We deliver medicines and spare parts to islands and hill villages that have no runway and poor roads.
We need a tilt-rotor delivery drone that takes off and lands vertically and flies on a wing in between.

1. Payload: 4.7 kg, in boxes up to 240 x 140 x 100 mm. The box stays dry and cannot shift. One person loads it without tools while the aircraft stands on the ground.
2. Take-off mass: 25 kg at most, payload included. Our operating permit ends there.
3. Range: 75 km on one charge, with three minutes of hover in all, cruising at 90 km/h or more.
4. Safety: it must still be able to land after losing any one motor or any one battery.
5. Transport: it rides fully assembled in a van bay 2.2 m wide, 1.9 m long and 0.7 m high.
6. Turnaround: one person changes the batteries by hand, without tools.
7. Weather: rain, and air from -10 to +40 °C.
8. Landing: 3 g, level on its landing gear, with a quarter of that load sideways.
9. Lights: red on the left, green on the right, white at the tail.
10. Volume: 50 aircraft a year.
11. Cost: at most 30,000 euros each with batteries, and at most 25,000 euros for all tooling together.
12. Maker: a small workshop for plastics and light metal. It cannot laminate composites, and it has two fitters for assembly.

---

**What 25 kg in the air asks for**

At 25 kg the weight is 245 N. Losing one motor settles the number of rotors. With four, the remaining three cannot balance roll, pitch and yaw. With eight, I can also slow the rotor opposite the dead one, and six carry 245 / 6 = 41 N each. A 13 x 7 inch propeller should give 33 N at 9,000 rpm and 55 N at 11,500, to be confirmed on a thrust stand. Normal hover asks 31 N of each.

The van bay settles the wing. A span beyond the bay's 2.2 m would fly more slowly and cheaply, but would need a folding joint. I stay at 1.98 m in one piece. Wing and body give about 0.72 m² of plan area, so at 25 m/s the lift coefficient is 245 / (383 Pa x 0.72) = 0.9. That is high, and the margin to the stall stays open: the greatest lift coefficient of this wing has to be worked out before release.

**Which rotors tilt**

A separate cruise motor would be dead weight in hover, and yaw would rest on motor torque alone. Tilting all eight would need eight drives. I tilt the inner four, at 276 mm from the centre, and fix the outer four at 639 mm. Neighbouring 330 mm discs stay 33 mm apart.

The front inner pair swings forward and pulls in cruise, with a coarser 13 x 8.5 propeller. The rear inner pair hangs down in hover and swings aft, so that its hinged blades fold back and trail behind their hubs. The outer four are braked to a stop. In hover the tilting rotors lean up to 5° either way, which gives 4 x 33 N x sin 5° x 0.276 m = 3.2 N m of yaw.

**The tilt drive**

Thrust passes through the tilt axis, so the drive does not carry it. It holds the motor's weight, about 0.2 N m, and the side force on the propeller: 10 N at up to 95 mm is 0.95 N m. The servo gives 3 N m, and 4 N m at peak.

A servo in the ball at the arm's end would thicken the nacelle, so it sits in the wing and works a 14 mm crank through a 332 mm aluminium link. The crank's shortest lever over the travel is 9.3 mm, so peak torque puts 430 N into the link. Unsupported, its 8 x 4 mm section buckles at about 270 N. A guide near half length raises that above 700 N.

The motor's cradle turns on two 8 x 16 x 5 mm bearings in a milled 7075 fork. Hard stops lie about 3° beyond the working range of -5° to 90°.

**Arms that keep their length**

Over 250 mm and 20 K, a nylon arm grows about 0.4 mm more than the aluminium link. At a 9.3 mm lever that turns the rotor by over 2°. Each tilt arm is therefore bonded to a 12 mm carbon tube that plugs into a rib. At 55 N and 250 mm the tube alone sees 13.8 N m / 88 mm³ = 157 MPa. The fixed arms have 14 mm tubes.

**A wing without laminate**

Laminated skins are out, because the shop cannot make them. I use two vacuum-formed ASA shells of 1.4 mm, weighing about 2 kg, over laser-cut and sintered ribs and bought carbon tubes. The 25 mm main spar carries 83 N m at full thrust where it leaves its centre sleeve: 83 N m / 435 mm³ = 191 MPa.

Plastic moves far more than carbon. From 20 °C down to -10 °C the 520 mm from sleeve to spar end shrinks by about 1.6 mm. The spar is bonded only at the centre, slides through the ribs and has 3 mm of room at each end.

**Two batteries that are also the hatches**

One large pack would be lighter, but its failure would end the flight. Two 12-cell packs of 814 Wh work in parallel. Hover takes about 5.3 kW, or 137 A from one pack that has sagged to 39 V. Each plug carries 150 A.

The packs drop into wells from above, and their lids form the top of the body. A U-shaped handle in each lid locks it with two hooks and a sprung latch. Rain that passes the seams runs off the sealed cases and two hoods, and leaves through belly drains.

**The parcel under the balance point**

A teardrop pod hangs on two aluminium rails by four M5 screws. Its tail cone is the door, so a box slides in from behind, clear of the legs. It drops behind an 8 mm sill, and two cam straps hold it. The floor's middle is 14 mm ahead of the balance point, so a full load moves the balance by under 3 mm.

**Landing gear**

At 3 g each leg takes 368 N upward and 92 N sideways. Where the leg meets the wing that makes 64 N m sideways and 22 N m fore and aft, 68 N m together. The 14 x 10 mm carbon tube in the leg would see 340 MPa if it worked alone. A broad foot with three M5 bolts shares the load.

**Processes for fifty a year**

The tooling budget rules out injection moulds for dozens of different shapes. Only wing and pod shells get forming tools, and their shapes release from them. Arms, tail, boom, wells and lids are sintered in PA12, which needs no tool and allows hollow parts with sockets inside; each hollow needs a way out for the powder. Flat ribs, plates and covers are laser-cut. Forks, cradles and blade yokes are milled.

**Bought parts and wiring**

Motors, propellers, speed controllers, servos, cells, radios and flight computers are bought. Eight fused branches run from one power board to 60 V, 50 A controllers on finned plates under the wing. Phase wires go through the arm tubes. At each tilt axis they make a coil of one and a half turns, so they flex without pulling. Two separate CAN buses reach both sides, and each side has its own avionics supply. Two hoses join each pitot probe to its airspeed sensor.

**Assembly and service**

The fitters screw the tilt servos and links into their ribs on the bench, and thread the rear well and the ribs on the spars. Spars, frames and wiring go into the lower shell, and the upper shell closes it. Boom, arms, tilt units, tail, legs and pod follow. Later, the power board is reached through the hatches, controllers and rear tilt servos through plates under the wing, and a tilt unit comes out once its wires are unplugged and freed from their plug's housing, and its fairing, two arm screws and the crank pin are off.

**Check against the brief**

1. Payload: met for size and loading, with room for a box of 264 x 160 x 120 mm. Dryness and the straps' hold on smaller boxes are to be tested. A box under 104 mm wide fits between the two straps, so for it they have to be threaded through the floor's end windows, nearer its middle; whether that is easy by hand is to be tried. The full 4.7 kg conflicts with item 2.
2. Mass: missed. The budget is 20.9 kg with batteries and empty pod, so 25.6 kg loaded. Adding up the pieces gives 22.1 kg, and some 22 m of motor wire and the other leads add about 0.7 kg. These 22.8 kg would leave only 2.2 kg of payload inside the permit. Formed and sintered plastic is the price of not laminating. For the full 4.7 kg, 22.8 + 4.7 - 25 = 2.5 kg must come off before release: a supplier has to make the wing shells, pod shells and arms in thin laminate, with glass over the navigation aerials in the wing, because carbon would screen them. That alone is not enough. These parts weigh 3.0 kg, and a single layer of 200 g carbon cloth with its resin would weigh about 0.7 kg over their 2 m², so laminate saves 2.3 kg at best. What else can be made lighter, and what it all does to item 11, has to be worked out. The model still has the formed shells and sintered arms.
3. Range and speed: to be tested. At 30 N of drag, 75 km takes 625 Wh, or 1,040 Wh at 60 % efficiency. Hover adds 265 Wh, against 1,628 Wh on board. Stall margin needs flight tests.
4. Loss of a motor or battery: at 25 kg, lift suffices on paper, with 41 N asked of a rotor that should give 55 N. Current isn't shown: 137 A against the plug's 150 A leaves under a tenth, and the hover power behind it is an estimate. It has to be measured on the thrust stand; if it comes out too high, plug and battery manager must be larger. Control is to be tested.
5. Van bay: met. It is 1.98 m wide, 1.65 m long over the front propeller discs and 0.61 m high.
6. Battery change: met. A pack holds 4.15 kg of cells, its latch and handle work by hand, and its plug mates blind.
7. Weather: spar movement fits, with 1.6 mm in 3 mm of room; sealing, cooling at +40 °C, and the packs' voltage and capacity at -10 °C are to be tested.
8. Landing: to be drop-tested. A tail-first touchdown is not covered: 368 N at the skid's rear would put 100 N m into a 12 mm tube, over 1,100 MPa, and probably break it. The aircraft could then tip back with its propellers turning. The brief asks only for a level landing, but the hazard stays open: the skid needs a stronger tube, unless the buyer can rule out such touchdowns, which he has yet to answer. Either way, the manual must keep everyone clear until the propellers stand still.
9. Lights: met, with a red lens on the left wing tip, a green one on the right and a white light at the boom's end.
10. Volume: the processes suit it; whether two fitters can finish one aircraft a week is to be tested.
11. Cost: not costed. Formed shells, sintered parts and bought tubes serve it. Quotes have to be added up against the 30,000 euros for an aircraft and the 25,000 for tooling.
12. Maker: met; nothing is laminated in-house.

Two more weak spots remain. The balance point is an estimated 16 mm ahead of the neutral point, and the pod takes about half of that, so the flight controllers must help to steady pitch. The open rear blades pass an estimated 10 mm under their arms at the hard stop, less a few millimetres as thrust bends them; what is left is to be measured at full thrust before the first flight.

design.py (build123d, millimetres) builds the pieces and their assembly, and ends with product, the parts list, where each made piece names the folder of its shop programs. Its other words: bodies: what moves as one, the first standing still; joins: how the copies of a body hold; joints: a tree, each at 0 in the pose drawn; stops: copies that meet at the end of a range; loops: pins that close a linkage; springs: their two ends; cables: drawn only; order: each copy with the way it comes from, and how far; show: about six seconds of the product at work; carries: the load of its use; yearly: how many are made in a year; spec: the ratings, loads, sizes and flows of such a product; drives: what moves each axis; tools: tool points with their payload; balances: it walks, flies, swims or balances. Part 1 of 5:

FILE: design.py
"""X runs to the right wing tip, y forward, z up. A station s is a distance aft of the nose, so y = -s."""
import math
from bisect import bisect
from functools import cache

from build123d import *


# ---------------------------------------------------------------- lines of the wing and body
WATERLINE = 383  # widest line of body and inner wing, above the ground
EDGE, TAIL_EDGE = 2.8, 1.2  # thickness of the trailing edges; the wing's is that of both shells
LEADING = [(0, 0), (28, 4), (57, 26), (80, 68), (100, 120), (122, 168), (153, 208), (198, 234), (245, 247), (300, 254), (400, 257), (500, 257), (580, 257), (610, 258), (640, 266), (678, 291), (760, 355), (905, 472), (930, 492)]  # x, s
TRAILING = [(0, 830), (35, 816), (62, 780), (82, 742), (102, 708), (140, 665), (192, 631), (251, 612), (300, 604), (365, 599), (490, 597), (570, 597), (605, 599), (640, 607), (678, 622), (760, 658), (905, 722), (930, 733)]  # x, s
DIHEDRAL = [(0, 0), (250, 0), (450, 3), (600, 8), (680, 15), (905, 41), (930, 44)]  # x, rise
THICKNESS = [(0, 46), (300, 46), (500, 45), (640, 42), (905, 28), (930, 26)]  # x, wing thickness
CAMBER = 0.2  # of the thickness
# s, crown above the waterline, keel below it, fullness of the section, half width of the hump
BODY = [(0, 0, 0, 2.2, 140), (5, 20, 17, 2.2, 140), (20, 39, 32, 2.2, 140), (63, 64, 49, 2.3, 136), (120, 84, 59, 2.6, 130), (181, 98, 64, 3, 123), (260, 109, 66, 3.5, 116), (350, 112, 66, 3.8, 112), (470, 103, 65, 3.8, 109), (625, 79, 58, 3.1, 106), (740, 62, 51, 2.5, 106), (830, 50, 45, 2.3, 106), (970, 34, 39, 2.3, 106), (1115, 24, 35, 2.3, 106), (1300, 20, 31, 2.3, 106), (1492, 22, 15, 2.3, 106)]
BOOM = [(710, 100), (742, 82), (804, 61), (890, 44), (986, 35), (1068, 31), (1140, 30), (1350, 29), (1492, 24)]  # s, half width
ROOT_X, PANEL_X, TIP_X = 189, 565, 905  # where body, straight wing and swept wing end
SPANS = ((-ROOT_X, ROOT_X), (ROOT_X, PANEL_X), (PANEL_X, TIP_X))
NOSE_S, BOOM_S, TAIL_S, END_S = 44, 740, 1115, 1486  # where nose cap, shells, boom and tail root end; bonded joints
MID_S = 363  # between the hatches
# x, z, roll, leading station, trailing station, thickness
WINGLET = [(905, 424, 0, 472, 722, 28), (922, 426, 6, 488, 729, 26), (938, 429, 15, 510, 737, 23), (952, 434, 30, 541, 745, 20), (963, 443, 50, 577, 752, 17), (970, 456, 68, 603, 758, 15), (975, 478, 78, 625, 768, 13), (980, 510, 82, 655, 787, 12), (984, 540, 83, 688, 810, 10), (987, 562, 84, 724, 828, 8), (989, 575, 85, 768, 839, 5), (989.5, 582, 85, 824, 845, 2)]
TAIL_Z, TAIL_RISE = 366, 35  # where the panels' planes meet; their angle above the horizontal
# distance along the panel, leading station, trailing station, thickness
TAIL = [(15, 1154, 1492, 27), (70, 1162, 1492, 27), (140, 1171, 1489, 26), (200, 1181, 1486, 25), (262, 1196, 1483, 23), (340, 1224, 1479, 20), (372, 1243, 1478, 18), (397, 1271, 1477, 15), (416, 1318, 1476, 10), (424, 1372, 1475, 6), (428, 1440, 1475, 2.5)]
TAIL_JOINT = TAIL[1][0]

# ---------------------------------------------------------------- rotors and arms
INNER_X, OUTER_X = 276, 639  # rotor lines
FRONT_BALL, REAR_BALL = (14, 318, 12), (818, 450, 10.7)  # tilt axes: s, z, slope of the link inside the arm
FRONT_LIFT, REAR_LIFT = (24, 337, 10), (818, 330, -3)  # bases of the lift motors: s, z, lean forward
# s, half width, bottom, top, height of the widest line
FRONT_TILT_ARM = [(26, 11, 300, 331, 317), (110, 12.5, 307, 348, 333), (180, 15.5, 314, 364, 349), (235, 20, 319, 381, 367), (275, 25, 323, 402, 379), (330, 23, 333, 402, 380), (375, 15, 352, 394, 378), (400, 7, 372, 387, 379)]
REAR_TILT_ARM = [(804, 11, 437, 468, 452), (720, 12.5, 418, 452, 433), (660, 15.5, 399, 441, 412), (605, 22, 381, 431, 390), (560, 24, 382, 423, 390), (505, 20, 387, 417, 397), (466, 16, 394, 414, 403), (430, 7, 402, 411, 406)]
FRONT_LIFT_ARM = [(26, 11, 320, 335, 330), (120, 14, 326, 357, 346), (190, 17.5, 331, 376, 364), (245, 21, 335, 394, 381), (285, 25, 337, 409, 391), (350, 22, 343, 410, 392), (405, 14, 361, 403, 390), (440, 7, 386, 398, 392)]
REAR_LIFT_ARM = [(816, 11, 314, 328, 322), (740, 13.5, 322, 348, 338), (680, 17, 330, 364, 354), (635, 21, 337, 379, 370), (590, 24, 345, 396, 388), (530, 20, 358, 400, 391), (485, 13, 374, 399, 391), (455, 7, 386, 398, 392)]
ARM_ROOTS, BLEND = (276, 584, 292, 584), (17, 40, 13)  # stations of the blends into the wing; their width, length and height
# s, half width, bottom, top, height of the widest line
POD = [(78, 8, 191, 205, 198), (83, 28, 173, 219, 197), (98, 53, 148, 239, 196), (126, 79, 117, 261, 193), (176, 106, 82, 284, 188), (246, 128, 51, 301, 183), (335, 140, 31, 309, 180), (435, 140, 26, 310, 180), (535, 128, 37, 309, 185), (635, 104, 66, 305, 198), (722, 71, 116, 295, 218), (784, 36, 178, 276, 234), (808, 8, 233, 253, 243)]
POD_DRAFT = 16  # each half's sections are centred so far beyond the middle plane
POD_WALL, POD_YOKE, YOKE_LAP = 1.2, (14, 272), 3  # length and foot of a yoke, and its lap under the shells
POD_FLOOR = (170, 264, 410, 92, 1.5, 12)  # width, length, s, top, thickness, flange; a parcel of 264 x 160 on it lies under the balance point
POD_FLOOR_BEND, POD_SILL = 3, 8  # the parcel slides in over the sill and drops behind it
STRAP, STRAP_PITCH, STRAP_SLOT, PARCEL_H = (230, 20, 1), 124, (21, 3), 120  # pitch of a strap's slots, and its section
POD_END, DOOR_S, DOOR_RIM, DOOR_SEAL = 591, 600, 8, (4, 2, 1.4)  # the pod's tail is its door: where the shells end and it begins, depth of its rim; the seal's width, thickness and gap
DOOR_HINGE, DOOR_SWING = (118, 193, 64, 14, 4), 100  # x of its upright axis; middle height, pitch, width and radius of its knuckles
STRIKE, LATCH_BITE = (-7.6, -26), 3.5  # edge and face of the strike, from the latch's place; how far the hook reaches behind it
CUP_R, CUP_DEPTH = 25, 17  # dish at the end of a lift arm
ARM_COVER = (300, 349, 44, 20, 15)  # inspection cover in a front arm's root: s, z, length, height, depth of its seat from the rotor line
TILT_TUBE = (12, 1.7, 50, (250, 240))  # carbon tube in a tilt arm: diameter, height over the fork's axis, start along it, front and rear length
LIFT_TUBES, LIFT_TUBE_D = ((56, 332.5, 10.5, 310), (786, 326.5, 12.5, 340)), 14  # in the lift arms: s and z of the outer end, slope, length
SOCKET_DEPTH, SOCKET_WALL, ARM_GRIP = (50, 60), 1.8, 24  # how deep tilt and lift tubes sit in their ribs, and in the solid end of their arms
MOTOR_R, MOTOR_L, MOTOR_BOLTS, HUB_BOLTS, HUB_H = 25, 47, 25, 16, 8  # four M3 on a 25 square; two M3, 16 apart, round a 6 pilot
PLATE_D, PLATE_T, PLATE_SCREWS, WIRE_HOLE = 46, 3, 14, (16, 9)  # motor plate; the wire hole's place and diameter
PLATE_SINK = (3.2, 6.8)  # ISO 10642 M3
PROP_PITCH, CRUISE_PITCH = 180, 216  # 13 x 7; the front tilting pair, which pulls in cruise, 13 x 8.5
PROP = [(9, 15, 6), (20, 17, 5), (36, 25, 4), (55, 30, 3.2), (80, 29, 2.6), (110, 24, 2), (140, 18, 1.5), (158, 13, 1.2), (165, 8, 1)]  # radius, chord, thickness
PROP_ANGLES = (1, -21, 0, 0, 23, 98, 93, -28)
SPIN = (1, -1, 1, -1, -1, 1, 1, -1)  # 1: anticlockwise, seen from the propeller's side; a leaning rotor's torque adds to the yaw of its thrust
FOLD_R, FOLD_Z, TONGUE, YOKE_W, YOKE_H = 13, 16.5, 4.4, 16, 21  # folding hub: place of a blade's pivot, which keeps the open blade clear of its arm; half thickness of its root
YOKE_HOLES = (6.03, 3.2, 6, 4)  # pilot, hub screws, their counterbores, pivots

# ---------------------------------------------------------------- shells and spars
SHELL, SKIN, BOOM_SKIN, FLAP_SKIN, ARM_WALL, RIB, WEB = 1.4, 1.2, 1, 0.9, 1.6, 2, 1.6  # thin toward the tail, for the balance
GLUE, PIN_GLUE, LAP = 0.15, 0.1, 6  # every bond line; the play of a bonded pin; how far a rim reaches under its shell
LAND, NOSE_SEAM = 0.4, 0.6  # the router takes LAND off the leading edge; the seam there is filled with glue
SEAM_LAP, SEAM_T = 12, 1  # straps back the leading edge and the pod's seam: their lap on each shell, and their thickness
EDGE_STRAPS = {"body": (72, 249), "straight": (292.2, 562.8), "swept": (565.2, 902.8)}  # from x, to x; between the first two, the servo rib and the arm's saddle back the seam
FRONT_FRAME_X = 93.6  # the front frame's half width, inside the straps
# x, windows as (s, z, length, height)
RIBS = {
    "root": (188, [(287, 388, 32, 22), (335, 391, 46, 28), (450, 391, 72, 22), (560, 387, 44, 12)]),
    "half": (430, [(452, 395, 84, 20)]),
    "panel": (564, [(328, 397, 56, 24), (448, 399, 76, 18)]),
    "swept": (846, [(474, 423, 42, 16), (572, 425, 64, 13)]),
    "tip": (904, [(510, 427, 32, 13), (596, 429, 64, 12)]),
}
# s, top, windows as (x, z, width, height)
FRAMES = {
    "front": (120.6, 411, [(80, 383, 17, 32), (32, 380, 52, 44)]),
    "bay": (307.4, 420, [(100, 384, 48, 44), (156, 388, 40, 24)]),
    "main": (363, 420, [(105, 383, 40, 46), (156, 390, 40, 24), (25, 371, 38, 34), (28, 415, 44, 30)]),
    "rear": (580.4, 404, [(94, 381, 42, 32), (32, 372, 52, 44)]),
    "boom": (739, 460, [(38, 386, 36, 48)]),
}
SLIP = 3  # the shells grow and shrink on the carbon tubes: each tube is bonded at one place, slides elsewhere, and has this room at its end
SPAR = (380, 395, 25, 597)  # main spar: s, z, diameter, half length
REAR_SPAR = (516, 393, 10, 72, 590)  # s, z, diameter, from x, to x
BOOM_TUBE = (377, 25, 660, 1325)  # z, diameter, from s, to s
SWEPT_SPAR = ((616, 382, 399), 14, 350)  # start (x, s, z), diameter, length; parallel to the aileron's hinge
TAIL_SPARS = ((1275, 10, 32, 332), (1398, 6, 34, 134))  # s, diameter, from and to along the panel
JOINER = (54, 12, 34, 20)  # the lift rib joins main and swept spar: length and bore of its plug, depth and diameter of its socket
BOOM_DOWEL_X = 68
SERVO_BAY = (-14, 52, -34, 20, -8)  # cover of a surface servo: along the hinge, forward, height of its seat
ESC_BAY = (440, 322, 206, 80, 371.5, 1.1)  # x, s, length, width, height of its seat, dihedral there
TILT_BAY = (354, 481, 100, 76, 377.2, 1.1, 3.8)  # hatch of a rear tilt servo: the same, and the slope of the skin
ESC_PITCH, ESC_SCREWS, ESC_SIZE = 44, 44, (32, 56, 13)
# locking sockets on the units: x, y, width and length on a speed controller; along a servo's case; their height
ESC_SOCKETS = {"supply": (0, 20, 16, 8), "phases": (0, -20, 16, 8), "bus A": (-9, 0, 6, 12), "bus B": (9, 0, 6, 12)}
TILT_SOCKETS, FLAP_SOCKETS, SOCKET_H = (22, 10, -2), (-3.5, -8.5, -31), 3  # supply, bus A, bus B
FINS = (0.3, 4, 14, 16, 36)  # folded strip: thickness, pitch, height, count, length
KEY_HOLES, KEY_HOLE_D = ((222, 335), (211, 496)), 26  # plugged holes under the wing, for a key to the link screws: x, s
ESC_PLATE_T, COVER_T = 1.5, 1

# ---------------------------------------------------------------- tilt unit: X runs into the arm, Y toward the motor
BALL_R, BALL_WALL, MOTOR_SEAT, SLOT_W = 26, 1.4, 31, 24.6
FORK_R, FORK_T, FORK_EDGE = 21, 11, 3  # one half
NECK = (22, 10)  # distance to the arm's end, top of the neck
SPIGOT = (46, -17, 6, 7)  # its end, bottom, top, half width
POCKET_R, POCKET_DEPTH, BOSS_R, GAP = 19, 9.5, 10, 5  # room for the cradle; GAP is half the space between the bearings
BEARING = (8, 16, 5)  # 688
FORK_SCREWS, FORK_DOWELS = ((12.8, 11.9, 4.4), (29, -2.5, 4.4)), ((41, -2.5), (-17.5, -5.7))  # x, y, grip of a screw
ARM_SCREW, PIN_HOLE_D = (35.5, -2.5, 11), 8  # holds the fork in its arm from each side: x, y, top of its head; the way to the crank pin
DOWEL_DEPTH = 5.6  # the hole in the cheek is blind, and the arm covers the one in the spigot: neither dowel can work out
WIRE_WAY, LINK_WAY = (0.4, 5.1, 5), (-18, -5.4, 2.5)  # from y, to y, depth
WIRE_EXIT = ((15.5, -0.3, 0), 10, 12, 3)  # slot in the cap's cheek: centre, length, width, corner radius
WIRE_GUIDE = (5.4, 3, 1)  # lines the slot: bore, depth in the cheek, flange
# the motor's wires in the fork's frame: out through the guide, then a conical coil of one and a half turns round the axle, which opens by a fifth as the rotor tilts forward
TILT_COIL = [(50, 2.7, -0.2), (36, 2.75, -0.8), (24, 2.8, -0.6), (17.6, 2.5, 3.8), (15.3, 0.4, 9.9), (10.6, -6, 14.4), (0, -11.4, 14.2), (-11, 0, 14), (0, 10, 15.4), (8.8, 0, 18.4), (0, -8.4, 18.8), (-8.3, 0, 19), (-5.5, 8.5, 19.8)]
COIL_FREE = 8  # so many of its points stay with the fork; the others turn with the cradle
TILT_RANGE, OVERTRAVEL = (-5, 90), 3  # in hover the rotors lean both ways, to steer; degrees from each end to the hard stop
CRADLE_T, CRADLE_W, FOOT_W, HUB_R = 9, 10, 22, 5.6
CRADLE_BORE, CRADLE_BOSS = BEARING[0] - 0.03, 10.6
CRANK_SCREW, CRANK_BOSS = (4, 8), (7, 8.5)  # shoulder screw, M3, as the crank pin; the boss for its thread: diameter, reach from the middle
AXLE_D, AXLE_THREAD, AXLE_CHAMFER = BEARING[0] + 0.006, 9, 0.4  # k5
CRANK, CRANK_ANGLE, CLEVIS = 14, 238.5, 4.4  # both cranks: radius, direction in hover
LINK_L, LINK_W, LINK_T, LINK_EYES = 332, 6, 4, ((5.5, 8.4), (5, 9))  # bore and outside of each eye
LINK_BELLY, LINK_GUIDE = (8, 70, 110), (160, 12, 4.6)  # width, and how far from each eye it begins and is full; the arm's guide against buckling: place, length, slot
EYE_BUSH = (4.03, 5.53, 4)  # plain bearing 4 x 5.5 x 4
BUSH = (4.95, 4.3, 7, 0.8)  # diameter, length, flange, its thickness
BUSH_BORE = 3.1
TILT_SERVO = (40, 20, 37, 8, 48)  # standard case: length, width, height, depth of the lugs, pitch of their holes
HORN_FACE = 5.7  # from the servo's case to the face of its arm

# ---------------------------------------------------------------- control surfaces
AILERON = ((678, 538, 411.5), 29, 4.5)
AILERON_DRIVE, TAIL_DRIVE = (70, 4.5, -4.5), (48, 1.5, 0)  # along the hinge, dip of the rod, turn of the servo's seat
TAIL_HINGE, TAIL_FLAP_END = (1425, 2), 372  # s and height over the panel's plane; outer end
AILERON_THROW, TAIL_THROW = 20, 25
NOSE_R, HINGE_PIN, FLAP_GAP = 2.2, (2, 16), 1.2
HORN, ROD_PITCH, STUD = 28, 80, 5  # horn and servo arm; from ball to ball; from the arm's face to the ball
SOCKET_L, NUT = 18, (3, 5.5, 2.4)  # from a ball to its socket's end; ISO 4032 M3, which locks the rod there

# ---------------------------------------------------------------- batteries; their lids are the two top hatches
HATCH = (63, 92, 656)  # front, half width, rear
LID_T, LEDGE, SEAM = 4.5, 6, 0.6
PACKS = ((214, 181, 215, 338), (487, 470, 508, 634))  # stations of the case, button, handle pivot and the lid's rear edge; the cells lie forward, for the balance
PACK_W, PACK_L, PACK_H, PACK_WALL, PACK_Z = 132, 180, 96, 1.6, 348
CELLS, CELL_PAD = (126, 160, 6.8, 7, 12), (20, 150, 12)  # a cell's width, length, thickness, pitch and count; two foam strips hold the stack down, and leave it 10 mm to swell
FLOOR_Z, WELL_TOP, WELL_PLAY = 344, 420, 0.8
PACK_LUG, LUG_Z, PLUG_Y, GROMMET, VENT = (70, 60), 88, -81, (40, 5), (-40, 8)
PAD, PAD_X = (20, 100, 5.6), 52  # foam under a pack, which presses its hooks against the catch pins
SOCKET_EARS, SOCKET_Z, FLOAT = 30, -16, 1.5  # a pack's socket lies under the floor, and floats so far each way in rubber bushes
EAR_T, WASHER = 6.8, (12, 4.3, 1)  # steel washers under the shoulder screws hold its ears down: outside, bore, thickness
HANDLE_X, KNUCKLE, CATCH = 74, 7, 18  # inner edge of the handle; radius at its pivot; depth of the catch pin below it
LATCH_TRAVEL, LATCH_SCREWS = 5, (11.7, 28)

# ---------------------------------------------------------------- electronics
BOARD = (357, 394, 164, 106, 1.6)  # power board, upright with its plugs facing forward: s of its back, z, width, height, thickness
BOARD_HOLES = [(k * x, y) for x, y in ((76, 48), (49, -26)) for k in (1, -1)] + [(0, -2)]
# places on the board, from its middle; each has its twin on the other side
MOTOR_PLUGS, PACK_TERMINALS, PACK_PLUG = [(72, y) for y in (-6, -17, -35, -46)], ((9, -27), (26, -27)), (38, -26)
TERMINAL, TERMINAL_PINS = (13, 10), (5, 2.54, 1.5)  # width and height of a press-fit M6 pack terminal of 250 A (REDCUBE WP-BUFU); its pins a row, their pitch and hole
# each bus runs from one wing through a loop to the nose and a loop to the tail to the other wing: A has its nose loop on the right, B on the left
BUS_PLUGS = {"wing A": (24.5, -5), "wing B": (24.5, -14), "nose": (13.5, -5), "tail": (13.5, -14)}
SIDE_PLUGS = {name: (64 + 12 * (k % 2), 39 - 9 * (k // 2)) for k, name in enumerate(("wing light", "front tilt servo", "aileron servo", "rear tilt servo", "tail light", "tail servo", "flight controller", "sensors", "computer", "arming switch"))}
HOOD = (85, 312, 368, 448, 10, 1.2, 40)  # roof over the board: half width, from s, to s, eaves, rise, wall, x of its screws
COMPUTER_BAY, COMPUTER_SCREWS = (0, 220, 108, 116, 325), 82  # plate in the belly: x, s, width, length, height of its seat
COMPUTER, COMPUTER_PLUG = (58, 92, 15), (5, 11, 7, 10)  # it goes up through the opening with its plugs on: how far they stand out, their width and height, and the height of their middles
COMPUTER_SOCKETS = {"bus A": (1, -28), "supply": (1, -10), "landing sensor": (1, 10), "nose camera": (1, 28), "bus B": (-1, -28), "rod aerial": (-1, -4), "satellite modem": (-1, 28)}  # side, and place along it
DRAIN_D, BELLY_DRAINS = 4, (296, 340, 390)  # rain that passes the hatches' seams leaves here
SHELF_Z, LEDGE_Z, RACK_TOP, BULKHEAD_S = 354, 425, 402, 665
TRAY = (88, 372, 106, 58, 1.5, 96, 40)  # s, z, width, length, thickness, pitches of its dampers
SATELLITE_S, MODEM_S, TRAFFIC_S, SHELF_S, UNIT_SCREWS = 102, 603, 638, 55, 80
LANDING, LANDING_SIZE, LANDING_LEAD = (900, 356), (36, 20, 13), 12  # the landing sensor looks down from the boom, behind the pod: s, z of its seat; x of its lead
RADIO_HOOD = (100, 583, 656, 27, 56)  # roof over the rear radios: width, from s, to s, height, x of its screws

# ---------------------------------------------------------------- fittings
WINDOW, WINDOW_LAP = (9, 373, 22, 40, 2), 5  # flat nose window: s and z of its face, dip, diameter, thickness
CAMERA = (26, 14, 16, 14, 4)  # width and depth of its body, diameter and length of its lens, distance behind the window's face
LENS, LENS_LINE = (970, 491, 62), (4.5, 0.8, 0.4)  # the wing tip's lens is cut by this circle: x, s, radius; the line inside its rim: distance, width, depth
LENS_WALL, LAMP_HOLE = 2.4, 8.2  # the tip's wall behind the lens, and the light's hole in it
HEAT_SINK = (28, 21, 12, 1, 2)  # the light's carrier, let into that wall: degrees to each side, height at its middle and at its ends, thickness, how far its middle lies below the light
PORT = (258, 411, 13, 393)  # the dark port over the front leg bolt: x, s, diameter, height of the bolt's head
SWITCH = (-107, 598, 17, 40)
AERIAL = (-70, 246, 314)
PITOT, PROBE_SCREW, PROBE_FLAT = (862, 457, 368), (29, 2, 5), (2.5, 3)  # x, s, z; the set screw that holds its probe: how far aft, diameter, length; the flat under its tip: from the axis, length
PROBE, BARB = (4, 44, 6, 28, 32), (1.4, 4, 1.2)  # the probe's diameter and length, those of its shank, how far aft it is seated; a hose barb's diameter, length and distance from the axis
SENSOR_BARBS = (2.5, -2.5)  # on the airspeed sensor
MAST_T, HOSE_WAY, MAST_PEG = 8, (5, 8, 85), (45, 18)  # the hoses' channel: diameter, radius and angle of its bend; the peg in the wing: how far aft, length
LEG_X, LEG_CANT, LEG_T, LEG_WALL, LEG_TOP, FOOT_T = 343, 13, 18, 2.5, 363, 12
LEG = [(22, 0, 19), (716, 0, 70), (784, 27, 9.5), (323, 54, 34), (509, 372, 25), (558, 372, 9.5), (558, 420, 9.5), (394, 420, 9.5), (394, 372, 9.5), (457, 372, 28), (272, 54, 130), (22, 40, 19)]  # s, height along the leg, corner radius
LEG_BOLTS, LEG_NUT = ((238, 510), (279, 510)), (5, 8, 4.7)  # into ISO 4032 M5 nuts, which lie in the pad
PAD_H, NUT_SEAT = 15, 8
PAD_WEB, PHASE_WAY = (456, 4, 236), (275, 387, 12)  # the cross web on the pad: s, thickness, x of its inboard edge; x, z and diameter of the wires' way through it
SADDLE_X, SADDLE_T, COLLAR_END = 244, 9, 472  # the saddles between pad and rear spar: inboard edge, beside the nut, and thickness; s where the pad's collar ends
SKID_JOINTS, SKID_TUBE = (190, 430), (12, 60, 690)
LEG_TUBE = ((302, 62), 30.3, 14, 10, 385)  # its start in the leg's plane, lean, diameter, bore, length; it plugs into the servo rib
RAIL = (84, 325, 15, 2, 388, 557)  # cargo rails: outer face, top, leg, wall, from s, to s
RAIL_SCREWS, POD_SCREW_Z, RAIL_SCREW_X, RAIL_HOLES = (418, 527), 316.5, 74, (4.5, 5.5)
POD_FRAMES = (275, 400, 545)  # front bulkhead, bow, rear ring with the sill
POD_HANGERS, RING_W = POD_FRAMES[1:], 14  # these two hang on the rails; the width of each under the shells


# ================================================================ the skin
def curve(rows, column=1):
    """A batten through one column of a table, over its first column: a natural cubic spline."""
    xs, ys = zip(*sorted((r[0], r[column]) for r in rows))
    steps = [b - a for a, b in zip(xs, xs[1:])]
    rates = [(b - a) / h for a, b, h in zip(ys, ys[1:], steps)]
    bends = [0.0] * len(xs)
    for _ in range(30):
        for k in range(1, len(steps)):
            bends[k] = (6 * (rates[k] - rates[k - 1]) - steps[k - 1] * bends[k - 1] - steps[k] * bends[k + 1]) / (2 * (steps[k - 1] + steps[k]))

    def value(x):
        k = min(max(bisect(xs, x) - 1, 0), len(steps) - 1)
        t = (x - xs[k]) / steps[k]
        return (1 - t) * ys[k] + t * ys[k + 1] + (((1 - t) ** 3 - (1 - t)) * bends[k] + (t**3 - t) * bends[k + 1]) * steps[k] ** 2 / 6

    return value


def solve(f, a, b):
    """Where f changes its sign between a and b."""
    rising = f(a) < f(b)
    for _ in range(36):
        a, b = ((a + b) / 2, b) if (f((a + b) / 2) < 0) == rising else (a, (a + b) / 2)
    return (a + b) / 2


def spread(a, b, count):
    return [a + (b - a) * k / (count - 1) for k in range(count)]


def sin(degrees):
    return math.sin(math.radians(degrees))


def cos(degrees):
    return math.cos(math.radians(degrees))


def both_sides(rows):
    return [(-x, s) for x, s in rows[1:]] + rows


leading, trailing = (lambda x, f=curve(both_sides(rows)): f(x) for rows in (LEADING, TRAILING))
rise, thickness, boom_width = curve(DIHEDRAL), curve(THICKNESS), curve(BOOM)
crown, keel, fullness, hump = (curve([(math.sqrt(r[0]), *r[1:]) for r in BODY], k) for k in (1, 2, 3, 4))


def naca(f):
    """Half thickness of a four-digit aerofoil of thickness 1, at the fraction f of its chord."""
    return 5 * (0.2969 * math.sqrt(f) - 0.126 * f - 0.3516 * f**2 + 0.2843 * f**3 - 0.1036 * f**4)


def chordwise(t):
    """Fraction of the chord, for t from 0 at the nose to 1 or -1 at the trailing edge: close steps at both ends."""
    return (1 - cos(168 * t)) / (1 - cos(168))


def body_depth(x, s, up, width):
    """How far the hump of the body stands above (up = 1) or below the waterline."""
    k = math.sqrt(max(s, 0))
    return (crown if up > 0 else keel)(k) * math.sqrt(max(1 - (abs(x) / width) ** fullness(k), 0)) / (1 + (abs(x) / hump(k)) ** 3.5)


def skin_z(x, s, up):
    """Height of the upper (up = 1) or lower skin: the aerofoil, blended with the hump of the body."""
    x = abs(x)
    f = min(max((s - leading(x)) / (trailing(x) - leading(x)), 0), 1)
    share = min(max((x - 70) / 150, 0), 1)
    wing = thickness(x) * (naca(f) + up * CAMBER * 4 * f * (1 - f)) * share * share * (3 - 2 * share)
    edge, inward = (leading, 1) if s < 428 else (trailing, -1)
    width = solve(lambda w: edge(w) + inward * (max(w - ROOT_X, 0) / 17) ** 2 - s, 0, 420)  # the hump fades out over the wing's root
    body = body_depth(x, s, up, max(width, 1e-6)) * math.sqrt(max(1 - (max(s - 745, 0) / 85) ** 3, 0))
    return WATERLINE + rise(x) + up * (math.hypot(wing, body) + EDGE / 2 * f)


def skin_point(x, t):
    """t runs round the section at x: from -1 at the lower trailing edge over the nose to 1 at the upper."""
    s = leading(x) + (trailing(x) - leading(x)) * chordwise(t)
    return Vector(x, -s, skin_z(x, s, 1 if t > 0 else -1))


def lines(*points):
    return [Edge.make_line(a, b) for a, b in zip(points, points[1:])]


def closed(points):
    """A section: one spline round the nose, shut by the trailing edge."""
    return Wire([Edge.make_spline(points, parameters=list(range(len(points)))), Edge.make_line(points[-1], points[0])])


def under_skin(x, t, depth, half=0):
    """The point depth under the skin (over it, if negative); half is half the thickness of a square-edged rib that must stay inside."""
    along = skin_point(x, min(t + 0.004, 1)) - skin_point(x, max(t - 0.004, -1))
    out = Vector(0, along.Z, -along.Y).normalized()
    lean = out.dot(skin_point(x + 1, t) - skin_point(x - 1, t)) / 2
    return skin_point(x, t) + Vector(0, min(depth, 0) * t**16, 0) - out * (depth * math.hypot(1, lean) + half * abs(lean))


@cache
def wing_section(x, depth, half=0):
    end = solve(lambda t: (skin_point(x, t) - skin_point(x, -t)).length - 2 * depth - 2, 0.5, 1) if depth > 0 else 1
    return [under_skin(x, t, depth, half) if depth else skin_point(x, t) for t in spread(-end, end, 33)]


def lofted(section, x0, x1):
    return Solid.make_loft([section(x) for x in spread(x0, x1, 37 if x0 < 0 else 19)])


def wing_solid(span, depth=0):
    """Body (0), straight wing (1) or swept wing (2), depth under the skin."""
    return lofted(lambda x: closed(wing_section(x, depth)), *SPANS[span])


def whole_span(section, end=TIP_X):
    body, *wing = (lofted(section, *span) for span in (*SPANS[:2], (PANEL_X, end)))
    return body.fuse(*wing, *(part.mirror(Plane.YZ) for part in wing), glue=True)


def parting(x, s, up=0, seam=GLUE):
    """Where the shells meet; the rim of the upper (1) or lower one (-1) leaves half the seam."""
    return Vector(x, -s, WATERLINE + rise(abs(x)) + up * seam / 2)


@cache
def shell_inside(x, up):
    """The face of a shell that lies on the forming tool, from nose to trailing edge."""
    points = [under_skin(x, up * t, SHELL) for t in spread(-1, 1, 33)]
    points[16] += Vector(0, 0, up * (NOSE_SEAM / 2 + GLUE))
    points[-1] = parting(x, min(-points[-1].Y, trailing(x) - 0.3), up)
    return Edge.make_spline(points, parameters=list(range(33))).trim(points[16], points[-1])


def shell_section(x, up):
    nose = leading(x) + LAND * math.hypot(1, leading(x + 0.5) - leading(x - 0.5))
    first = solve(lambda t: skin_point(x, t).Y + nose, 0, 0.5)
    outside, inside = Edge.make_spline([skin_point(x, up * t) for t in (first, *spread(0, 1, 17)[1:])], parameters=[0.4, *range(1, 17)]), shell_inside(x, up)
    rear, front = (outside @ 1, parting(x, trailing(x), up), inside @ 1), (inside @ 0, parting(x, nose, up, NOSE_SEAM), outside @ 0)
    return Wire([outside, *lines(*rear), inside, *lines(*front)])


def boom_solid(s0, s1, depth=0):
    sections = []
    for s in spread(s0, s1, 16):
        width, points = boom_width(s), []
        for angle in spread(90, 450, 33)[:-1]:
            up = 1 if sin(angle) > 0 else -1
            high = (crown if up > 0 else keel)(math.sqrt(s))
            z = (body_depth(width * cos(angle), s, up, width) + EDGE / 2 * abs(sin(angle))) * (1 - depth / high)
            points.append(Vector((width - 1.1 * depth) * cos(angle), -s, WATERLINE + up * z))
        sections.append(Wire([Edge.make_spline(points[16:] + points[:16], periodic=True, parameters=list(range(33)))]))
    return Solid.make_loft(sections)


def foil(origin, roll, front, back, thick, camber, edge, depth):
    """An aerofoil between two stations, rolled about the flight direction; depth gives the room inside it."""
    up, chord, points = Vector(-sin(roll), 0, cos(roll)), back - front, []
    first, last = (3.2 * depth / chord, 1 - 0.8 * depth / thick) if depth else (0, 1)
    for t in spread(-1, 1, 33):
        g = chordwise(t)
        f = first + (last - first) * g
        high = math.copysign((thick - 2 * depth) * naca(g) + edge / 2 * g, t) + thick * camber * 4 * f * (1 - f)
        points.append(origin + Vector(0, -front - chord * f, 0) + up * high)
    return closed(points)


def faired(rows, count, first=0, last=-1):
    """Rows at even steps through a table, between two of its rows."""
    run = [0]
    for a, b in zip(rows, rows[1:]):
        run.append(run[-1] + math.dist(a, b))
    columns = [curve(list(zip(run, column))) for column in zip(*rows)]
    return [[c(u) for c in columns] for u in spread(run[first], run[last], count)]


def winglet_solid(depth=0):
    return Solid.make_loft([foil(Vector(x, 0, z), roll, front, back, thick, CAMBER * max(1 - roll / 90, 0), EDGE + (TAIL_EDGE - EDGE) * roll / 90, depth) for x, z, roll, front, back, thick in faired(WINGLET, 22, last=8 if depth else -1)])


def tail_point(r, s=0, high=0):
    return Vector(r * cos(TAIL_RISE) - high * sin(TAIL_RISE), -s, TAIL_Z + r * sin(TAIL_RISE) + high * cos(TAIL_RISE))


def tail_solid(first, last, depth=0):
    """The right tail panel between two rows of TAIL."""
    return Solid.make_loft([foil(tail_point(r), TAIL_RISE, front, back, thick, 0, TAIL_EDGE, depth) for r, front, back, thick in faired(TAIL, 3 if last == 1 else 19, first, last)])


def oval(x, s, half, bottom, top, mid, n, flare):
    """A section across the flight direction, widest and flared at mid. n, above and below: 2 is an ellipse, 4 nearly square."""
    points = []
    for angle in spread(270, 630, 25)[:-1]:
        high, power = (top - mid, n[0]) if sin(angle) > 0 else (mid - bottom, n[1])
        reach = (abs(cos(angle)) ** power + abs(sin(angle)) ** power) ** (-1 / power)
        z = high * reach * sin(angle)
        points.append(Vector(x + (half * reach + flare * math.exp(-((z / BLEND[2]) ** 2))) * cos(angle), -s, mid + z))
    return Wire([Edge.make_spline(points, periodic=True, parameters=list(range(25)))])


def faired_solid(rows, x, n, depth=0, count=25, first=0, last=-1, root=None):
    """An arm or the pod, lofted along the flight direction; an arm flares into the wing at the station root."""
    rows, sections = faired(rows, count, first, last), []
    for k, (s, half, bottom, top, mid) in enumerate(rows):
        a, b = rows[max(k - 1, 0)], rows[min(k + 1, count - 1)]
        side, low, high = (depth * math.hypot(1, (b[i] - a[i]) / (b[0] - a[0])) for i in (1, 2, 3))
        flare = (BLEND[0] - 2 * depth) * math.exp(-(((s - root) / BLEND[1]) ** 2)) if root else 0
        sections.append(oval(x, s, half - side, bottom + low, top - high, mid, n, flare))
    return Solid.make_loft(sections)


# ================================================================ plain tools and places
def at(x, s, z):
    return Vector(x, -s, z)


def slab(x, y, z):
    """A box between pairs of coordinates."""
    return Solid.make_box(*(abs(b - a) for a, b in (x, y, z)), Plane((min(x), min(y), min(z))))


def block(x=(-1000, 1000), s=(-100, 1600), z=(0, 700)):
    return slab(x, (-s[0], -s[1]), z)


def rod(a, b, d):
    a, b = Vector(a), Vector(b)
    return Solid.make_cylinder(d / 2, (b - a).length, Plane(a, z_dir=b - a))


def post(x, s, z0, z1, d):
    return rod(at(x, s, z0), at(x, s, z1), d)


def prism(sketch, z0, z1):
    return Solid.extrude(Pos(0, 0, z0) * sketch.face(), (0, 0, z1 - z0))


def turned(*profile):
    """A round piece from its half section: (radius, z)."""
    with BuildPart() as piece:
        with BuildSketch(Plane.XZ):
            Polygon(*profile, align=None)
        revolve(axis=Axis.Z)
    return piece.part


def opening(axis, centre, width, height, radius, depth):
    """A window with round corners through a rib ("x"), a frame ("y") or a floor ("z")."""
    plane = {"x": Plane.YZ, "y": Plane.XZ, "z": Plane.XY}[axis]
    with BuildPart() as tool:
        with BuildSketch(Plane(centre, plane.x_dir, plane.z_dir)):
            RectangleRounded(width, height, radius)
        extrude(amount=depth / 2, both=True)
    return tool.part


def frame(origin, z, x=None):
    return Location(Plane(origin=origin, x_dir=x, z_dir=z))


def point(place, *xyz):
    return (place * Pos(*xyz)).position


def way(place, *xyz):
    return point(place, *xyz) - place.position


def across(v):
    return Vector(-v.X, v.Y, v.Z)


def left(place):
    """The place on the left side, for a piece that is symmetric about its own XZ plane."""
    return frame(across(place.position), across(way(place, 0, 0, 1)), across(way(place, 1, 0, 0)))


def opposite(place):
    """The place on the left side, for a piece that is the right one mirrored."""
    return left(place) * Rot(0, 0, 180)


def pair(*places):
    return [p for place in places for p in (place, left(place))]


def on_skin(x, s, up=1):
    """The tangent plane of the upper skin, or of the lower (up = -1); z points up."""
    normal = Vector(skin_z(x - 1, s, up) - skin_z(x + 1, s, up), skin_z(x, s + 1, up) - skin_z(x, s - 1, up), 2)
    return frame(at(x, s, skin_z(x, s, up)), normal, Vector(normal.Z, 0, -normal.X))


def largest(shape):
    return max(shape.solids(), key=lambda solid: len(solid.faces()))


def hollowed(outer, inner, structure, cuts):
    """A shell: the outer solid less its cuts, and less the inner one wherever no structure stands."""
    with BuildPart() as room:
        add(inner)
        add(structure, mode=Mode.SUBTRACT)
    with BuildPart() as shell:
        add(outer)
        add([room.part, *cuts], mode=Mode.SUBTRACT)
    return shell.part


def placed(shape, place=None):
    """The piece itself, turned in its own coordinates if that is how it lies in the sintering machine."""
    with BuildPart() as piece:
        add(largest(shape).moved(place or Location()))
    return piece.part


def mirrored(shape):
    return placed(largest(shape).mirror(Plane.YZ))


DOWN = Rot(180, 0, 0)
NESTED = Rot(38, 0, 0)  # the lift arms stand aslant in the sintering machine
HUBS = [frame(at(side * INNER_X, s, z), (-1, 0, 0), (0, -k, 0)) for k, (s, z, _) in ((1, FRONT_BALL), (-1, REAR_BALL)) for side in (1, -1)]
FORKS = [hub * Rot(0, 0, ball[2]) for hub, ball in zip(HUBS, (FRONT_BALL, FRONT_BALL, REAR_BALL, REAR_BALL))]
TILT_SERVOS = pair(*(frame(point(fork, LINK_L, 0, -BUSH[1] / 2 - HORN_FACE), (-1, 0, 0), (0, 1, 0)) for fork in FORKS[::2]))
TILT_HORNS = [frame(servo.position, way(servo, 0, 0, 1), way(hub, cos(CRANK_ANGLE), sin(CRANK_ANGLE), 0)) for servo, hub in zip(TILT_SERVOS, HUBS)]
TILT_SERVO_HOLES = [(TILT_SERVO[0] / 4 + k * TILT_SERVO[4] / 2, 5 * j) for k in (1, -1) for j in (1, -1)]
LIFTS = pair(*(frame(at(OUTER_X, s, z), (0, sin(lean), cos(lean)), (0, -k * cos(lean), k * sin(lean))) for k, (s, z, lean) in ((1, FRONT_LIFT), (-1, REAR_LIFT))))
MOTORS = [hub * frame((0, MOTOR_SEAT, 0), (0, 1, 0), (0, 0, 1)) for hub in HUBS] + LIFTS
ROTORS = [frame(motor.position, way(motor, 0, 0, 1), (1, 0, 0)) * Rot(0, 0, angle) for motor, angle in zip(MOTORS, PROP_ANGLES)]
MOTOR_HOLES = [(j * MOTOR_BOLTS / 2, k * MOTOR_BOLTS / 2) for j in (1, -1) for k in (1, -1)]
PLATE_HOLES = [(0, k * PLATE_SCREWS / 2) for k in (1, -1)]
HINGES = [Pos(at(*AILERON[0])) * Rot(0, 0, -AILERON[1]) * Rot(0, -AILERON[2], 0), frame(tail_point(TAIL_JOINT, *TAIL_HINGE), (-sin(TAIL_RISE), 0, cos(TAIL_RISE)), (cos(TAIL_RISE), 0, sin(TAIL_RISE)))]
HINGE_SPANS = [(TIP_X - AILERON[0][0]) / way(HINGES[0], 1, 0, 0).X, TAIL_FLAP_END - TAIL_JOINT]
RODS = [hinge * Pos(along, 0, 0) * Rot(-dip, 0, 0) for hinge, (along, dip, _) in zip(HINGES, (AILERON_DRIVE, TAIL_DRIVE))]
BAYS = [line * Pos(0, ROD_PITCH, 0) * Rot(-turn, 0, 0) for line, (_, _, turn) in zip(RODS, (AILERON_DRIVE, TAIL_DRIVE))]
BAY_SCREWS = [(x, (SERVO_BAY[2] + SERVO_BAY[3]) / 2) for x in (SERVO_BAY[0] + 5, SERVO_BAY[1] - 5)]
SERVO_LUGS = [(21, 12), (21, -26)]
ESC_SEAT = Pos(at(*ESC_BAY[:2], ESC_BAY[4])) * Rot(0, -ESC_BAY[5], 0)
ESC_PLACES = [(k - 1.5) * ESC_PITCH for k in range(4)]
ESC_PLATE_HOLES = [(x * (ESC_BAY[2] / 2 - 5), y * (ESC_BAY[3] / 2 - 5)) for x in (-1, 0, 1) for y in (1, -1)]
TILT_SEAT = Pos(at(*TILT_BAY[:2], TILT_BAY[4])) * Rot(-TILT_BAY[6], -TILT_BAY[5], 0)
TILT_HATCH_HOLES = [(x * (TILT_BAY[2] / 2 - 6), y * (TILT_BAY[3] / 2 - 3.5)) for x in (1, -1) for y in (1, -1)]
NOSE = frame(at(0, *WINDOW[:2]), (0, cos(WINDOW[2]), -sin(WINDOW[2])), (1, 0, 0))
CAMERA_SEAT, LANDING_SEAT = NOSE * Pos(0, 0, -CAMERA[1] - CAMERA[3] - CAMERA[4]), Pos(at(0, *LANDING)) * DOWN
SWITCH_SEAT = on_skin(*SWITCH[:2])
CASES = [Pos(at(0, pack[0], PACK_Z)) for pack in PACKS]
PACK_LUGS = [(j * PACK_LUG[0], k * PACK_LUG[1]) for j in (1, -1) for k in (1, -1)]
PIVOTS = [at(HANDLE_X, pack[2], skin_z(HANDLE_X, pack[2], 1) - KNUCKLE) for pack in PACKS]
LATCHES, BUTTONS = ([on_skin(0, pack[k]) for pack in PACKS] for k in (3, 1))
BOARD_SEAT = frame(at(0, *BOARD[:2]), (0, 1, 0), (-1, 0, 0))
COMPUTER_SEAT = Pos(at(*COMPUTER_BAY[:2], COMPUTER_BAY[4]))
COMPUTER_PLATE_HOLES = [(x * (COMPUTER_BAY[2] / 2 - 5), y * (COMPUTER_BAY[3] / 2 - 5)) for x in (1, -1) for y in (1, -1)]
HOOD_POINTS = [at(k * HOOD[6], FRAMES["main"][0], HOOD[3]) for k in (1, -1)] + [at(k * RADIO_HOOD[4], sum(RADIO_HOOD[1:3]) / 2, SHELF_Z) for k in (1, -1)]
DAMPERS = [(j * TRAY[5] / 2, TRAY[0] + k * TRAY[6] / 2) for j in (1, -1) for k in (1, -1)]
LEG_PLANE = frame((LEG_X, 0, (LEG_T / 2 - 0.5) * (1 - cos(LEG_CANT)) + 0.5 * sin(LEG_CANT)), (-cos(LEG_CANT), 0, -sin(LEG_CANT)), (0, -1, 0))
LAMP = frame(at(LENS[0] - LENS[2] * cos(32), LENS[1] + LENS[2] * sin(32), 430), (cos(32), sin(32), 0), (0, 0, 1))
# the tubes in the right arms: tilting front and rear, lifting front and rear; z runs from the rotor toward the wing
ARM_TUBES = [
    *(fork * frame((TILT_TUBE[2], TILT_TUBE[1], 0), (1, 0, 0), (0, 1, 0)) for fork in FORKS[::2]),
    *(frame(at(OUTER_X, s, z), (0, -k * cos(slope), sin(slope)), (0, k * sin(slope), cos(slope))) for k, (s, z, slope, _) in zip((1, -1), LIFT_TUBES)),
]
ARM_TUBE_SIZES = [(TILT_TUBE[0], length) for length in TILT_TUBE[3]] + [(LIFT_TUBE_D, row[3]) for row in LIFT_TUBES]
LEG_AXIS = LEG_PLANE * frame(LEG_TUBE[0], (sin(LEG_TUBE[1]), cos(LEG_TUBE[1]), 0), (0, 0, 1))
# slots for tubes and links, through the shell and the arm's saddle: centre, width, length
ARM_WAYS = [(at(INNER_X - 1, 297, 361), 22, 122), (at(INNER_X - 1, 547, 402), 22, 146), (at(OUTER_X, 326, 372), 20, 100), (at(OUTER_X, 512, 386), 20, 96)]
CRANK_ENDS = [point(horn, CRANK, 0, 0) for horn in TILT_HORNS[::2]]  # in line with these, holes let a key reach the link screws
WELL = (PACK_W / 2 + WELL_PLAY + WEB, PACK_L / 2 + WELL_PLAY + WEB)


def spar_way(grow):
    return rod(at(-SPAR[3] - grow, *SPAR[:2]), at(SPAR[3] + grow, *SPAR[:2]), SPAR[2] + 2 * grow)

def arm_tube_way(index, grow, first=0, last=None):
    """Round an arm's tube, between two places along it."""
    d, length = ARM_TUBE_SIZES[index]
    return ARM_TUBES[index] * rod((0, 0, first), (0, 0, length if last is None else last), d + 2 * grow)


def tube_socket(index):
    """The socket of an arm's tube in its rib, and its bore, which goes on for the motor's wires."""
    length = ARM_TUBE_SIZES[index][1]
    first = length - SOCKET_DEPTH[index // 2]
    return arm_tube_way(index, SOCKET_WALL, first, length + 2), [arm_tube_way(index, GLUE, first - 60), arm_tube_way(index, -1, first, length + 4)]


def leg_tube_way(grow, first=0, beyond=0):
    return LEG_AXIS * rod((0, 0, first), (0, 0, LEG_TUBE[4] + beyond), LEG_TUBE[2] + 2 * grow)


def rear_spar_way(grow, side=1):
    return rod(at(side * (REAR_SPAR[3] - grow), *REAR_SPAR[:2]), at(side * (REAR_SPAR[4] + grow), *REAR_SPAR[:2]), REAR_SPAR[2] + 2 * grow)


def swept_spar_way(grow, beyond=0):
    start, along = at(*SWEPT_SPAR[0]), way(HINGES[0], 1, 0, 0)
    return rod(start - along * grow, start + along * (SWEPT_SPAR[2] + grow + beyond), SWEPT_SPAR[1] + 2 * grow)


def boom_tube_way(grow):
    return rod(at(0, BOOM_TUBE[2] - grow, BOOM_TUBE[0]), at(0, BOOM_TUBE[3] + grow, BOOM_TUBE[0]), BOOM_TUBE[1] + 2 * grow)


def tail_spar_ways(grow):
    return [rod(tail_point(first - grow, s), tail_point(last + grow, s), d + 2 * grow) for s, d, first, last in TAIL_SPARS]


def boom_cable_ways(first, last):
    return [rod(at(k * 20.5, first, WATERLINE - 1), at(k * 20.5, last, WATERLINE - 1), 12) for k in (1, -1)]


def boom_dowel_ways(d, length):
    return [rod(at(k * BOOM_DOWEL_X, BOOM_S - 1, WATERLINE), at(k * BOOM_DOWEL_X, BOOM_S + length, WATERLINE), d) for k in (1, -1)]


def hull(lowered=0):
    return wing_solid(0).moved(Pos(0, 0, -lowered))


def lining(span=0):
    """The room inside the shells, less the bond line."""
    return wing_solid(span, SHELL + GLUE)


def inside_shells(span, *parts):
    with BuildPart() as inside:
        add(parts)
        add(lining(span), mode=Mode.INTERSECT)
    return inside.part


# ================================================================ shells
@cache
def hatch(grow=0):
    """Outline of both top hatches together."""
    front, half, rear = HATCH
    with BuildSketch() as outline:
        with BuildLine():
            ThreePointArc((-76, -92), (0, -front), (76, -92))
            Polyline((76, -92), (half, -200), (half, -540), (half - 6, -rear), (6 - half, -rear), (-half, -540), (-half, -200), (-76, -92))
        make_face()
        for s, radius in ((92, 42), (200, 400), (540, 900), (rear, 24)):
            fillet([v for v in outline.vertices() if abs(v.Y + s) < 0.01], radius)
        if grow:
            offset(amount=grow)
    return outline.sketch


@cache
def foot():
    """Outline of the leg's foot and of its pad under the wing."""
    (inner, s), (outer, _) = LEG_BOLTS
    with BuildSketch() as outline:
        Polygon((PORT[0] + 9, 11 - PORT[1]), (PORT[0] - 9, 11 - PORT[1]), (inner - 9, 20 - s), (inner - 9, -s - 10), (outer + 9, -s - 10), (outer + 9, 20 - s), align=None)
        fillet(outline.vertices(), 8)
    return outline.sketch


def plan(place, width, length, radius):
    """A rounded rectangle on a leaning place, seen from above."""
    with BuildSketch() as outline:
        Polygon(*(tuple(point(place, j * width / 2, k * length / 2, 0))[:2] for j, k in ((1, 1), (-1, 1), (-1, -1), (1, -1))), align=None)
        fillet(outline.vertices(), radius)
    return outline.sketch


def shell_openings(up):
    (x0, x1, y0, y1, seat), (x, s, _) = SERVO_BAY, AILERON[0]
    arms, hinge = ([1], [0, 2, 3])[up < 0], s - 0.3 / cos(AILERON[1])
    with BuildSketch() as right:
        Polygon((x, -hinge), (x, -760), (TIP_X + 9, -760), (TIP_X + 9, -hinge - (TIP_X + 9 - x) * math.tan(math.radians(AILERON[1]))), align=None)
        fillet(right.vertices().group_by(Axis.Y)[-1], 1.6)
        add([plan(Pos(ARM_WAYS[k][0]), *ARM_WAYS[k][1:], 6) for k in arms])
        if up > 0:
            with Locations((PORT[0], -PORT[1])):
                Circle(PORT[2] / 2 + 0.2)
        else:
            add([offset(foot(), 0.3, mode=Mode.PRIVATE), plan(ESC_SEAT, ESC_BAY[2] + 0.6, ESC_BAY[3] + 0.6, 5.3), plan(BAYS[0] * Pos((x0 + x1) / 2, (y0 + y1) / 2, seat - 2), x1 - x0 + 1, y1 - y0 + 0.6, 4.3)])
            add([plan(Pos(at(PITOT[0], PITOT[1] + MAST_PEG[0], 0)), MAST_T + 0.4, MAST_PEG[1] + 0.4, MAST_T / 2 + 0.1), plan(TILT_SEAT, TILT_BAY[2] + 0.8, TILT_BAY[3] + 0.8, 4.4)])
            with Locations([(RAIL_SCREW_X, -s) for s in RAIL_SCREWS]):
                Circle(5.3)
            with Locations([(x, -s) for x, s in KEY_HOLES]):
                Circle(KEY_HOLE_D / 2)
    with BuildSketch() as both:
        add([right.sketch, right.sketch.mirror(Plane.YZ)])
        if up > 0:
            add([hatch(), plan(SWITCH_SEAT * Pos(0, 0, -SHELL / 2), SWITCH[2] + 2, SWITCH[3] + 1.2, 2)])
        else:
            add(plan(COMPUTER_SEAT, COMPUTER_BAY[2] + 0.6, COMPUTER_BAY[3] + 0.6, 5.3))
            with Locations([(0, -s) for s in BELLY_DRAINS]):
                Circle(DRAIN_D / 2)
            with Locations((AERIAL[0], -AERIAL[1])):
                Circle(4.3)
    return both.sketch


def shell(up):
    """Body and wing in one skin, from the nose cap to the boom and from tip to tip."""
    with BuildPart() as piece:
        add(whole_span(lambda x: shell_section(x, up)))
        add(block((GLUE - TIP_X, TIP_X - GLUE), (NOSE_S + GLUE, BOOM_S - GLUE)), mode=Mode.INTERSECT)
        extrude(shell_openings(up), amount=600, dir=(0, 0, 1), mode=Mode.SUBTRACT)
    return piece.part


def make_upper_shell():
    return shell(1)


def make_lower_shell():
    return shell(-1)


def edge_points(x, depth):
    """Round the inside of the leading edge, from the lower shell's lap to the upper one's, so far off the shells."""
    stretch = math.hypot(1, leading(x + 0.5) - leading(x - 0.5))  # a swept edge is cut aslant

    def square(v):
        return Vector(0, v.Y / stretch, v.Z)

    def lap(up):
        inside = shell_inside(x, up)
        reach = solve(lambda t: square(inside @ t - inside @ 0).length - SEAM_LAP, 0, 0.3)
        for t in spread(0, reach, 5)[1:]:
            along = square(inside % t).normalized() * up
            yield inside @ t + Vector(0, -along.Z * stretch, along.Y) * depth

    nose = (shell_inside(x, 1) @ 0 + shell_inside(x, -1) @ 0) / 2 - Vector(0, depth * stretch, 0)
    return [*list(lap(-1))[::-1], nose, *lap(1)]


def edge_strap(name):
    """It is bonded into the lower shell first."""
    def section(x):
        outer, inner = (Edge.make_spline(edge_points(x, depth), parameters=list(range(9))) for depth in (GLUE, GLUE + SEAM_T))
        return Wire([outer, *lines(outer @ 1, inner @ 1), inner, *lines(inner @ 0, outer @ 0)])

    with BuildPart() as strap:
        add(lofted(section, *EDGE_STRAPS[name]))
    return strap.part


@cache
def make_body_strap_right():
    return edge_strap("body")


def make_body_strap_left():
    return mirrored(make_body_strap_right())


@cache
def make_straight_strap_right():
    return edge_strap("straight")


def make_straight_strap_left():
    return mirrored(make_straight_strap_right())


@cache
def make_swept_strap_right():
    return edge_strap("swept")


def make_swept_strap_left():
    return mirrored(make_swept_strap_right())


# ================================================================ frames and ribs
FRAME_PLACES = {name: Plane.XZ.offset(s - RIB / 2).location for name, (s, *_) in FRAMES.items()}


def flat(outline, thick):
    with BuildPart() as plate:
        extrude(outline, amount=thick, dir=(0, 0, 1))
    return plate.part


def frame_outline(name, aft=0):
    """Seen from behind: the body's section on the frame's smaller face, or so far aft of it."""
    s, top, windows = FRAMES[name]
    face = Plane.XZ.offset(s + aft + (-0.35 if s < MID_S else 0.5 if name == "rear" else 0.7) * RIB)
    with BuildSketch() as outline:
        add(face.to_local_coords(lining().intersect(face).faces()[0]))
        Rectangle(2 * FRONT_FRAME_X if name == "front" else 2 * RIBS["root"][0] - RIB, 1200, mode=Mode.INTERSECT)
        with Locations((0, top)):
            RectangleRounded(2 * (HATCH[1] + LAP + 1) if name in ("bay", "main") else 400, 200, 8, align=(Align.CENTER, Align.MIN), mode=Mode.SUBTRACT)
        if name == "main":
            with Locations((0, top - 10)):
                Rectangle(BOARD[2], HOOD[3] - top + 10, align=(Align.CENTER, Align.MIN))
        for x, z, width, height in windows:
            with Locations((x, z), (-x, z)):
                RectangleRounded(width, height, 8, mode=Mode.SUBTRACT)
        if name != "boom":
            # leads and water pass under it
            with Locations((0, FLOOR_Z - 3)):
                RectangleRounded(72, 100, 6, align=(Align.CENTER, Align.MAX), mode=Mode.SUBTRACT)
        if name == "bay":
            # a hand reaches the board's plugs from the empty well
            with Locations((0, FLOOR_Z + 16)):
                RectangleRounded(PACK_W - 20, 200, 12, align=(Align.CENTER, Align.MIN), mode=Mode.SUBTRACT)
        if name == "boom":
            with Locations((0, BOOM_TUBE[0])):
                Circle(BOOM_TUBE[1] / 2 + GLUE, mode=Mode.SUBTRACT)
            with Locations((BOOM_DOWEL_X, WATERLINE), (-BOOM_DOWEL_X, WATERLINE)):
                Circle(2.05, mode=Mode.SUBTRACT)
    return outline.sketch


def make_front_frame():
    """Its edge follows the taper of the nose; its ledge lifts the satellite modem to a clear sky."""
    face, top = FRAMES["front"][0] - RIB / 2, FRAMES["front"][1]
    ledge = [block((-27, 27), (SATELLITE_S - 16, face + RIB), (LEDGE_Z - RIB, LEDGE_Z)), block((-27, 27), (face, face + RIB), (top - 1, LEDGE_Z))]
    ledge += [block((k * 25, k * 27), (SATELLITE_S - 16, face + 1), (top + 1, LEDGE_Z)) for k in (1, -1)]
    with BuildPart() as piece:
        add(flat(frame_outline("front", 3 * RIB), RIB))
        add(FRAME_PLACES["front"].inverse() * lining(), mode=Mode.INTERSECT)
        add([FRAME_PLACES["front"].inverse() * solid for solid in ledge])
    return piece.part


def make_bay_frame():
    return flat(frame_outline("bay"), RIB)


def make_main_frame():
    """Carries the power board and its roof."""
    depth = BOARD[0] - FRAMES["main"][0] - RIB / 2 - 1
    with BuildPart() as piece:
        add(FRAME_PLACES["main"] * flat(frame_outline("main"), RIB))
        add([BOARD_SEAT * rod((x, y, 0), (x, y, depth + 1), 8) for x, y in BOARD_HOLES] + [rod(p, p - Vector(0, 0, 10), 7) for p in HOOD_POINTS[:2]])
        add([BOARD_SEAT * rod((x, y, 0), (x, y, depth), 4) for x, y in BOARD_HOLES] + [rod(p, p - Vector(0, 0, 11), 2.3) for p in HOOD_POINTS[:2]], mode=Mode.SUBTRACT)
    return placed(piece.part, FRAME_PLACES["main"].inverse())


def make_rear_frame():
    return flat(frame_outline("rear"), RIB)


def make_boom_frame():
    return flat(frame_outline("boom"), RIB)


def rib_outline(name):
    """Seen from the right: the wing's section, with holes for the spars that pass."""
    x, windows = RIBS[name]
    along = way(HINGES[0], 1, 0, 0)
    with BuildSketch() as outline:
        add(Face(closed([Vector(p.Y, p.Z) for p in wing_section(x, SHELL + (GLUE / 2 if name == "tip" else GLUE), RIB / 2)])))
        with Locations((14 - trailing(x), 0)):
            Rectangle(100, 1200, align=(Align.MAX, Align.CENTER), mode=Mode.SUBTRACT)
        if any(first < x < last for first, last in EDGE_STRAPS.values()):
            # its nose stops behind the strap
            with Locations((min(p.Y for p in edge_points(x + RIB / 2, GLUE + SEAM_T)) - 2 * GLUE, 0)):
                Rectangle(100, 1200, align=(Align.MIN, Align.CENTER), mode=Mode.SUBTRACT)
        for s, z, length, height in windows:
            with Locations((-s, z)):
                RectangleRounded(length, height, 5, mode=Mode.SUBTRACT)
        for s, z, d, *_, last in (SPAR, REAR_SPAR):
            with Locations((-s, z)):
                if x < last:
                    Circle(d / 2 + GLUE, mode=Mode.SUBTRACT)
        if x > SWEPT_SPAR[0][0]:
            centre = at(*SWEPT_SPAR[0]) + along * (x - SWEPT_SPAR[0][0]) / along.X
            with Locations((centre.Y, centre.Z)):
                Ellipse(SWEPT_SPAR[1] / 2 / along.X + 0.8, SWEPT_SPAR[1] / 2 + 0.3, mode=Mode.SUBTRACT)
        if x > AILERON[0][0]:
            with Locations((-AILERON[0][1] + (x - RIB / 2 - AILERON[0][0]) * along.Y / along.X + (NOSE_R + RIB + GLUE) / cos(AILERON[1]), 0)):
                Rectangle(200, 1200, align=(Align.MAX, Align.CENTER), mode=Mode.SUBTRACT)
        if name == "half":
            # it stops behind the speed controllers
            Polygon((-361, 450), (-361, 384), (-370, 378), (-370, 350), (-200, 350), (-200, 450), align=None, mode=Mode.SUBTRACT)
    return outline.sketch


def make_root_rib():
    return flat(rib_outline("root"), RIB)


def make_half_rib():
    return flat(rib_outline("half"), RIB)


def make_panel_rib():
    return flat(rib_outline("panel"), RIB)


def make_swept_rib():
    return flat(rib_outline("swept"), RIB)


def make_tip_rib():
    return flat(rib_outline("tip"), RIB)


# ================================================================ inside the body
def over(shape, depth):
    """What of a shape lies less than depth under the top of the body; with a negative depth, over its belly."""
    with BuildPart() as layer:
        add(shape)
        add(hull(depth), mode=Mode.SUBTRACT)
    return layer.part


def band(outer, inner):
    return prism(hatch(outer), 400, 520) - prism(hatch(inner), 390, 530)
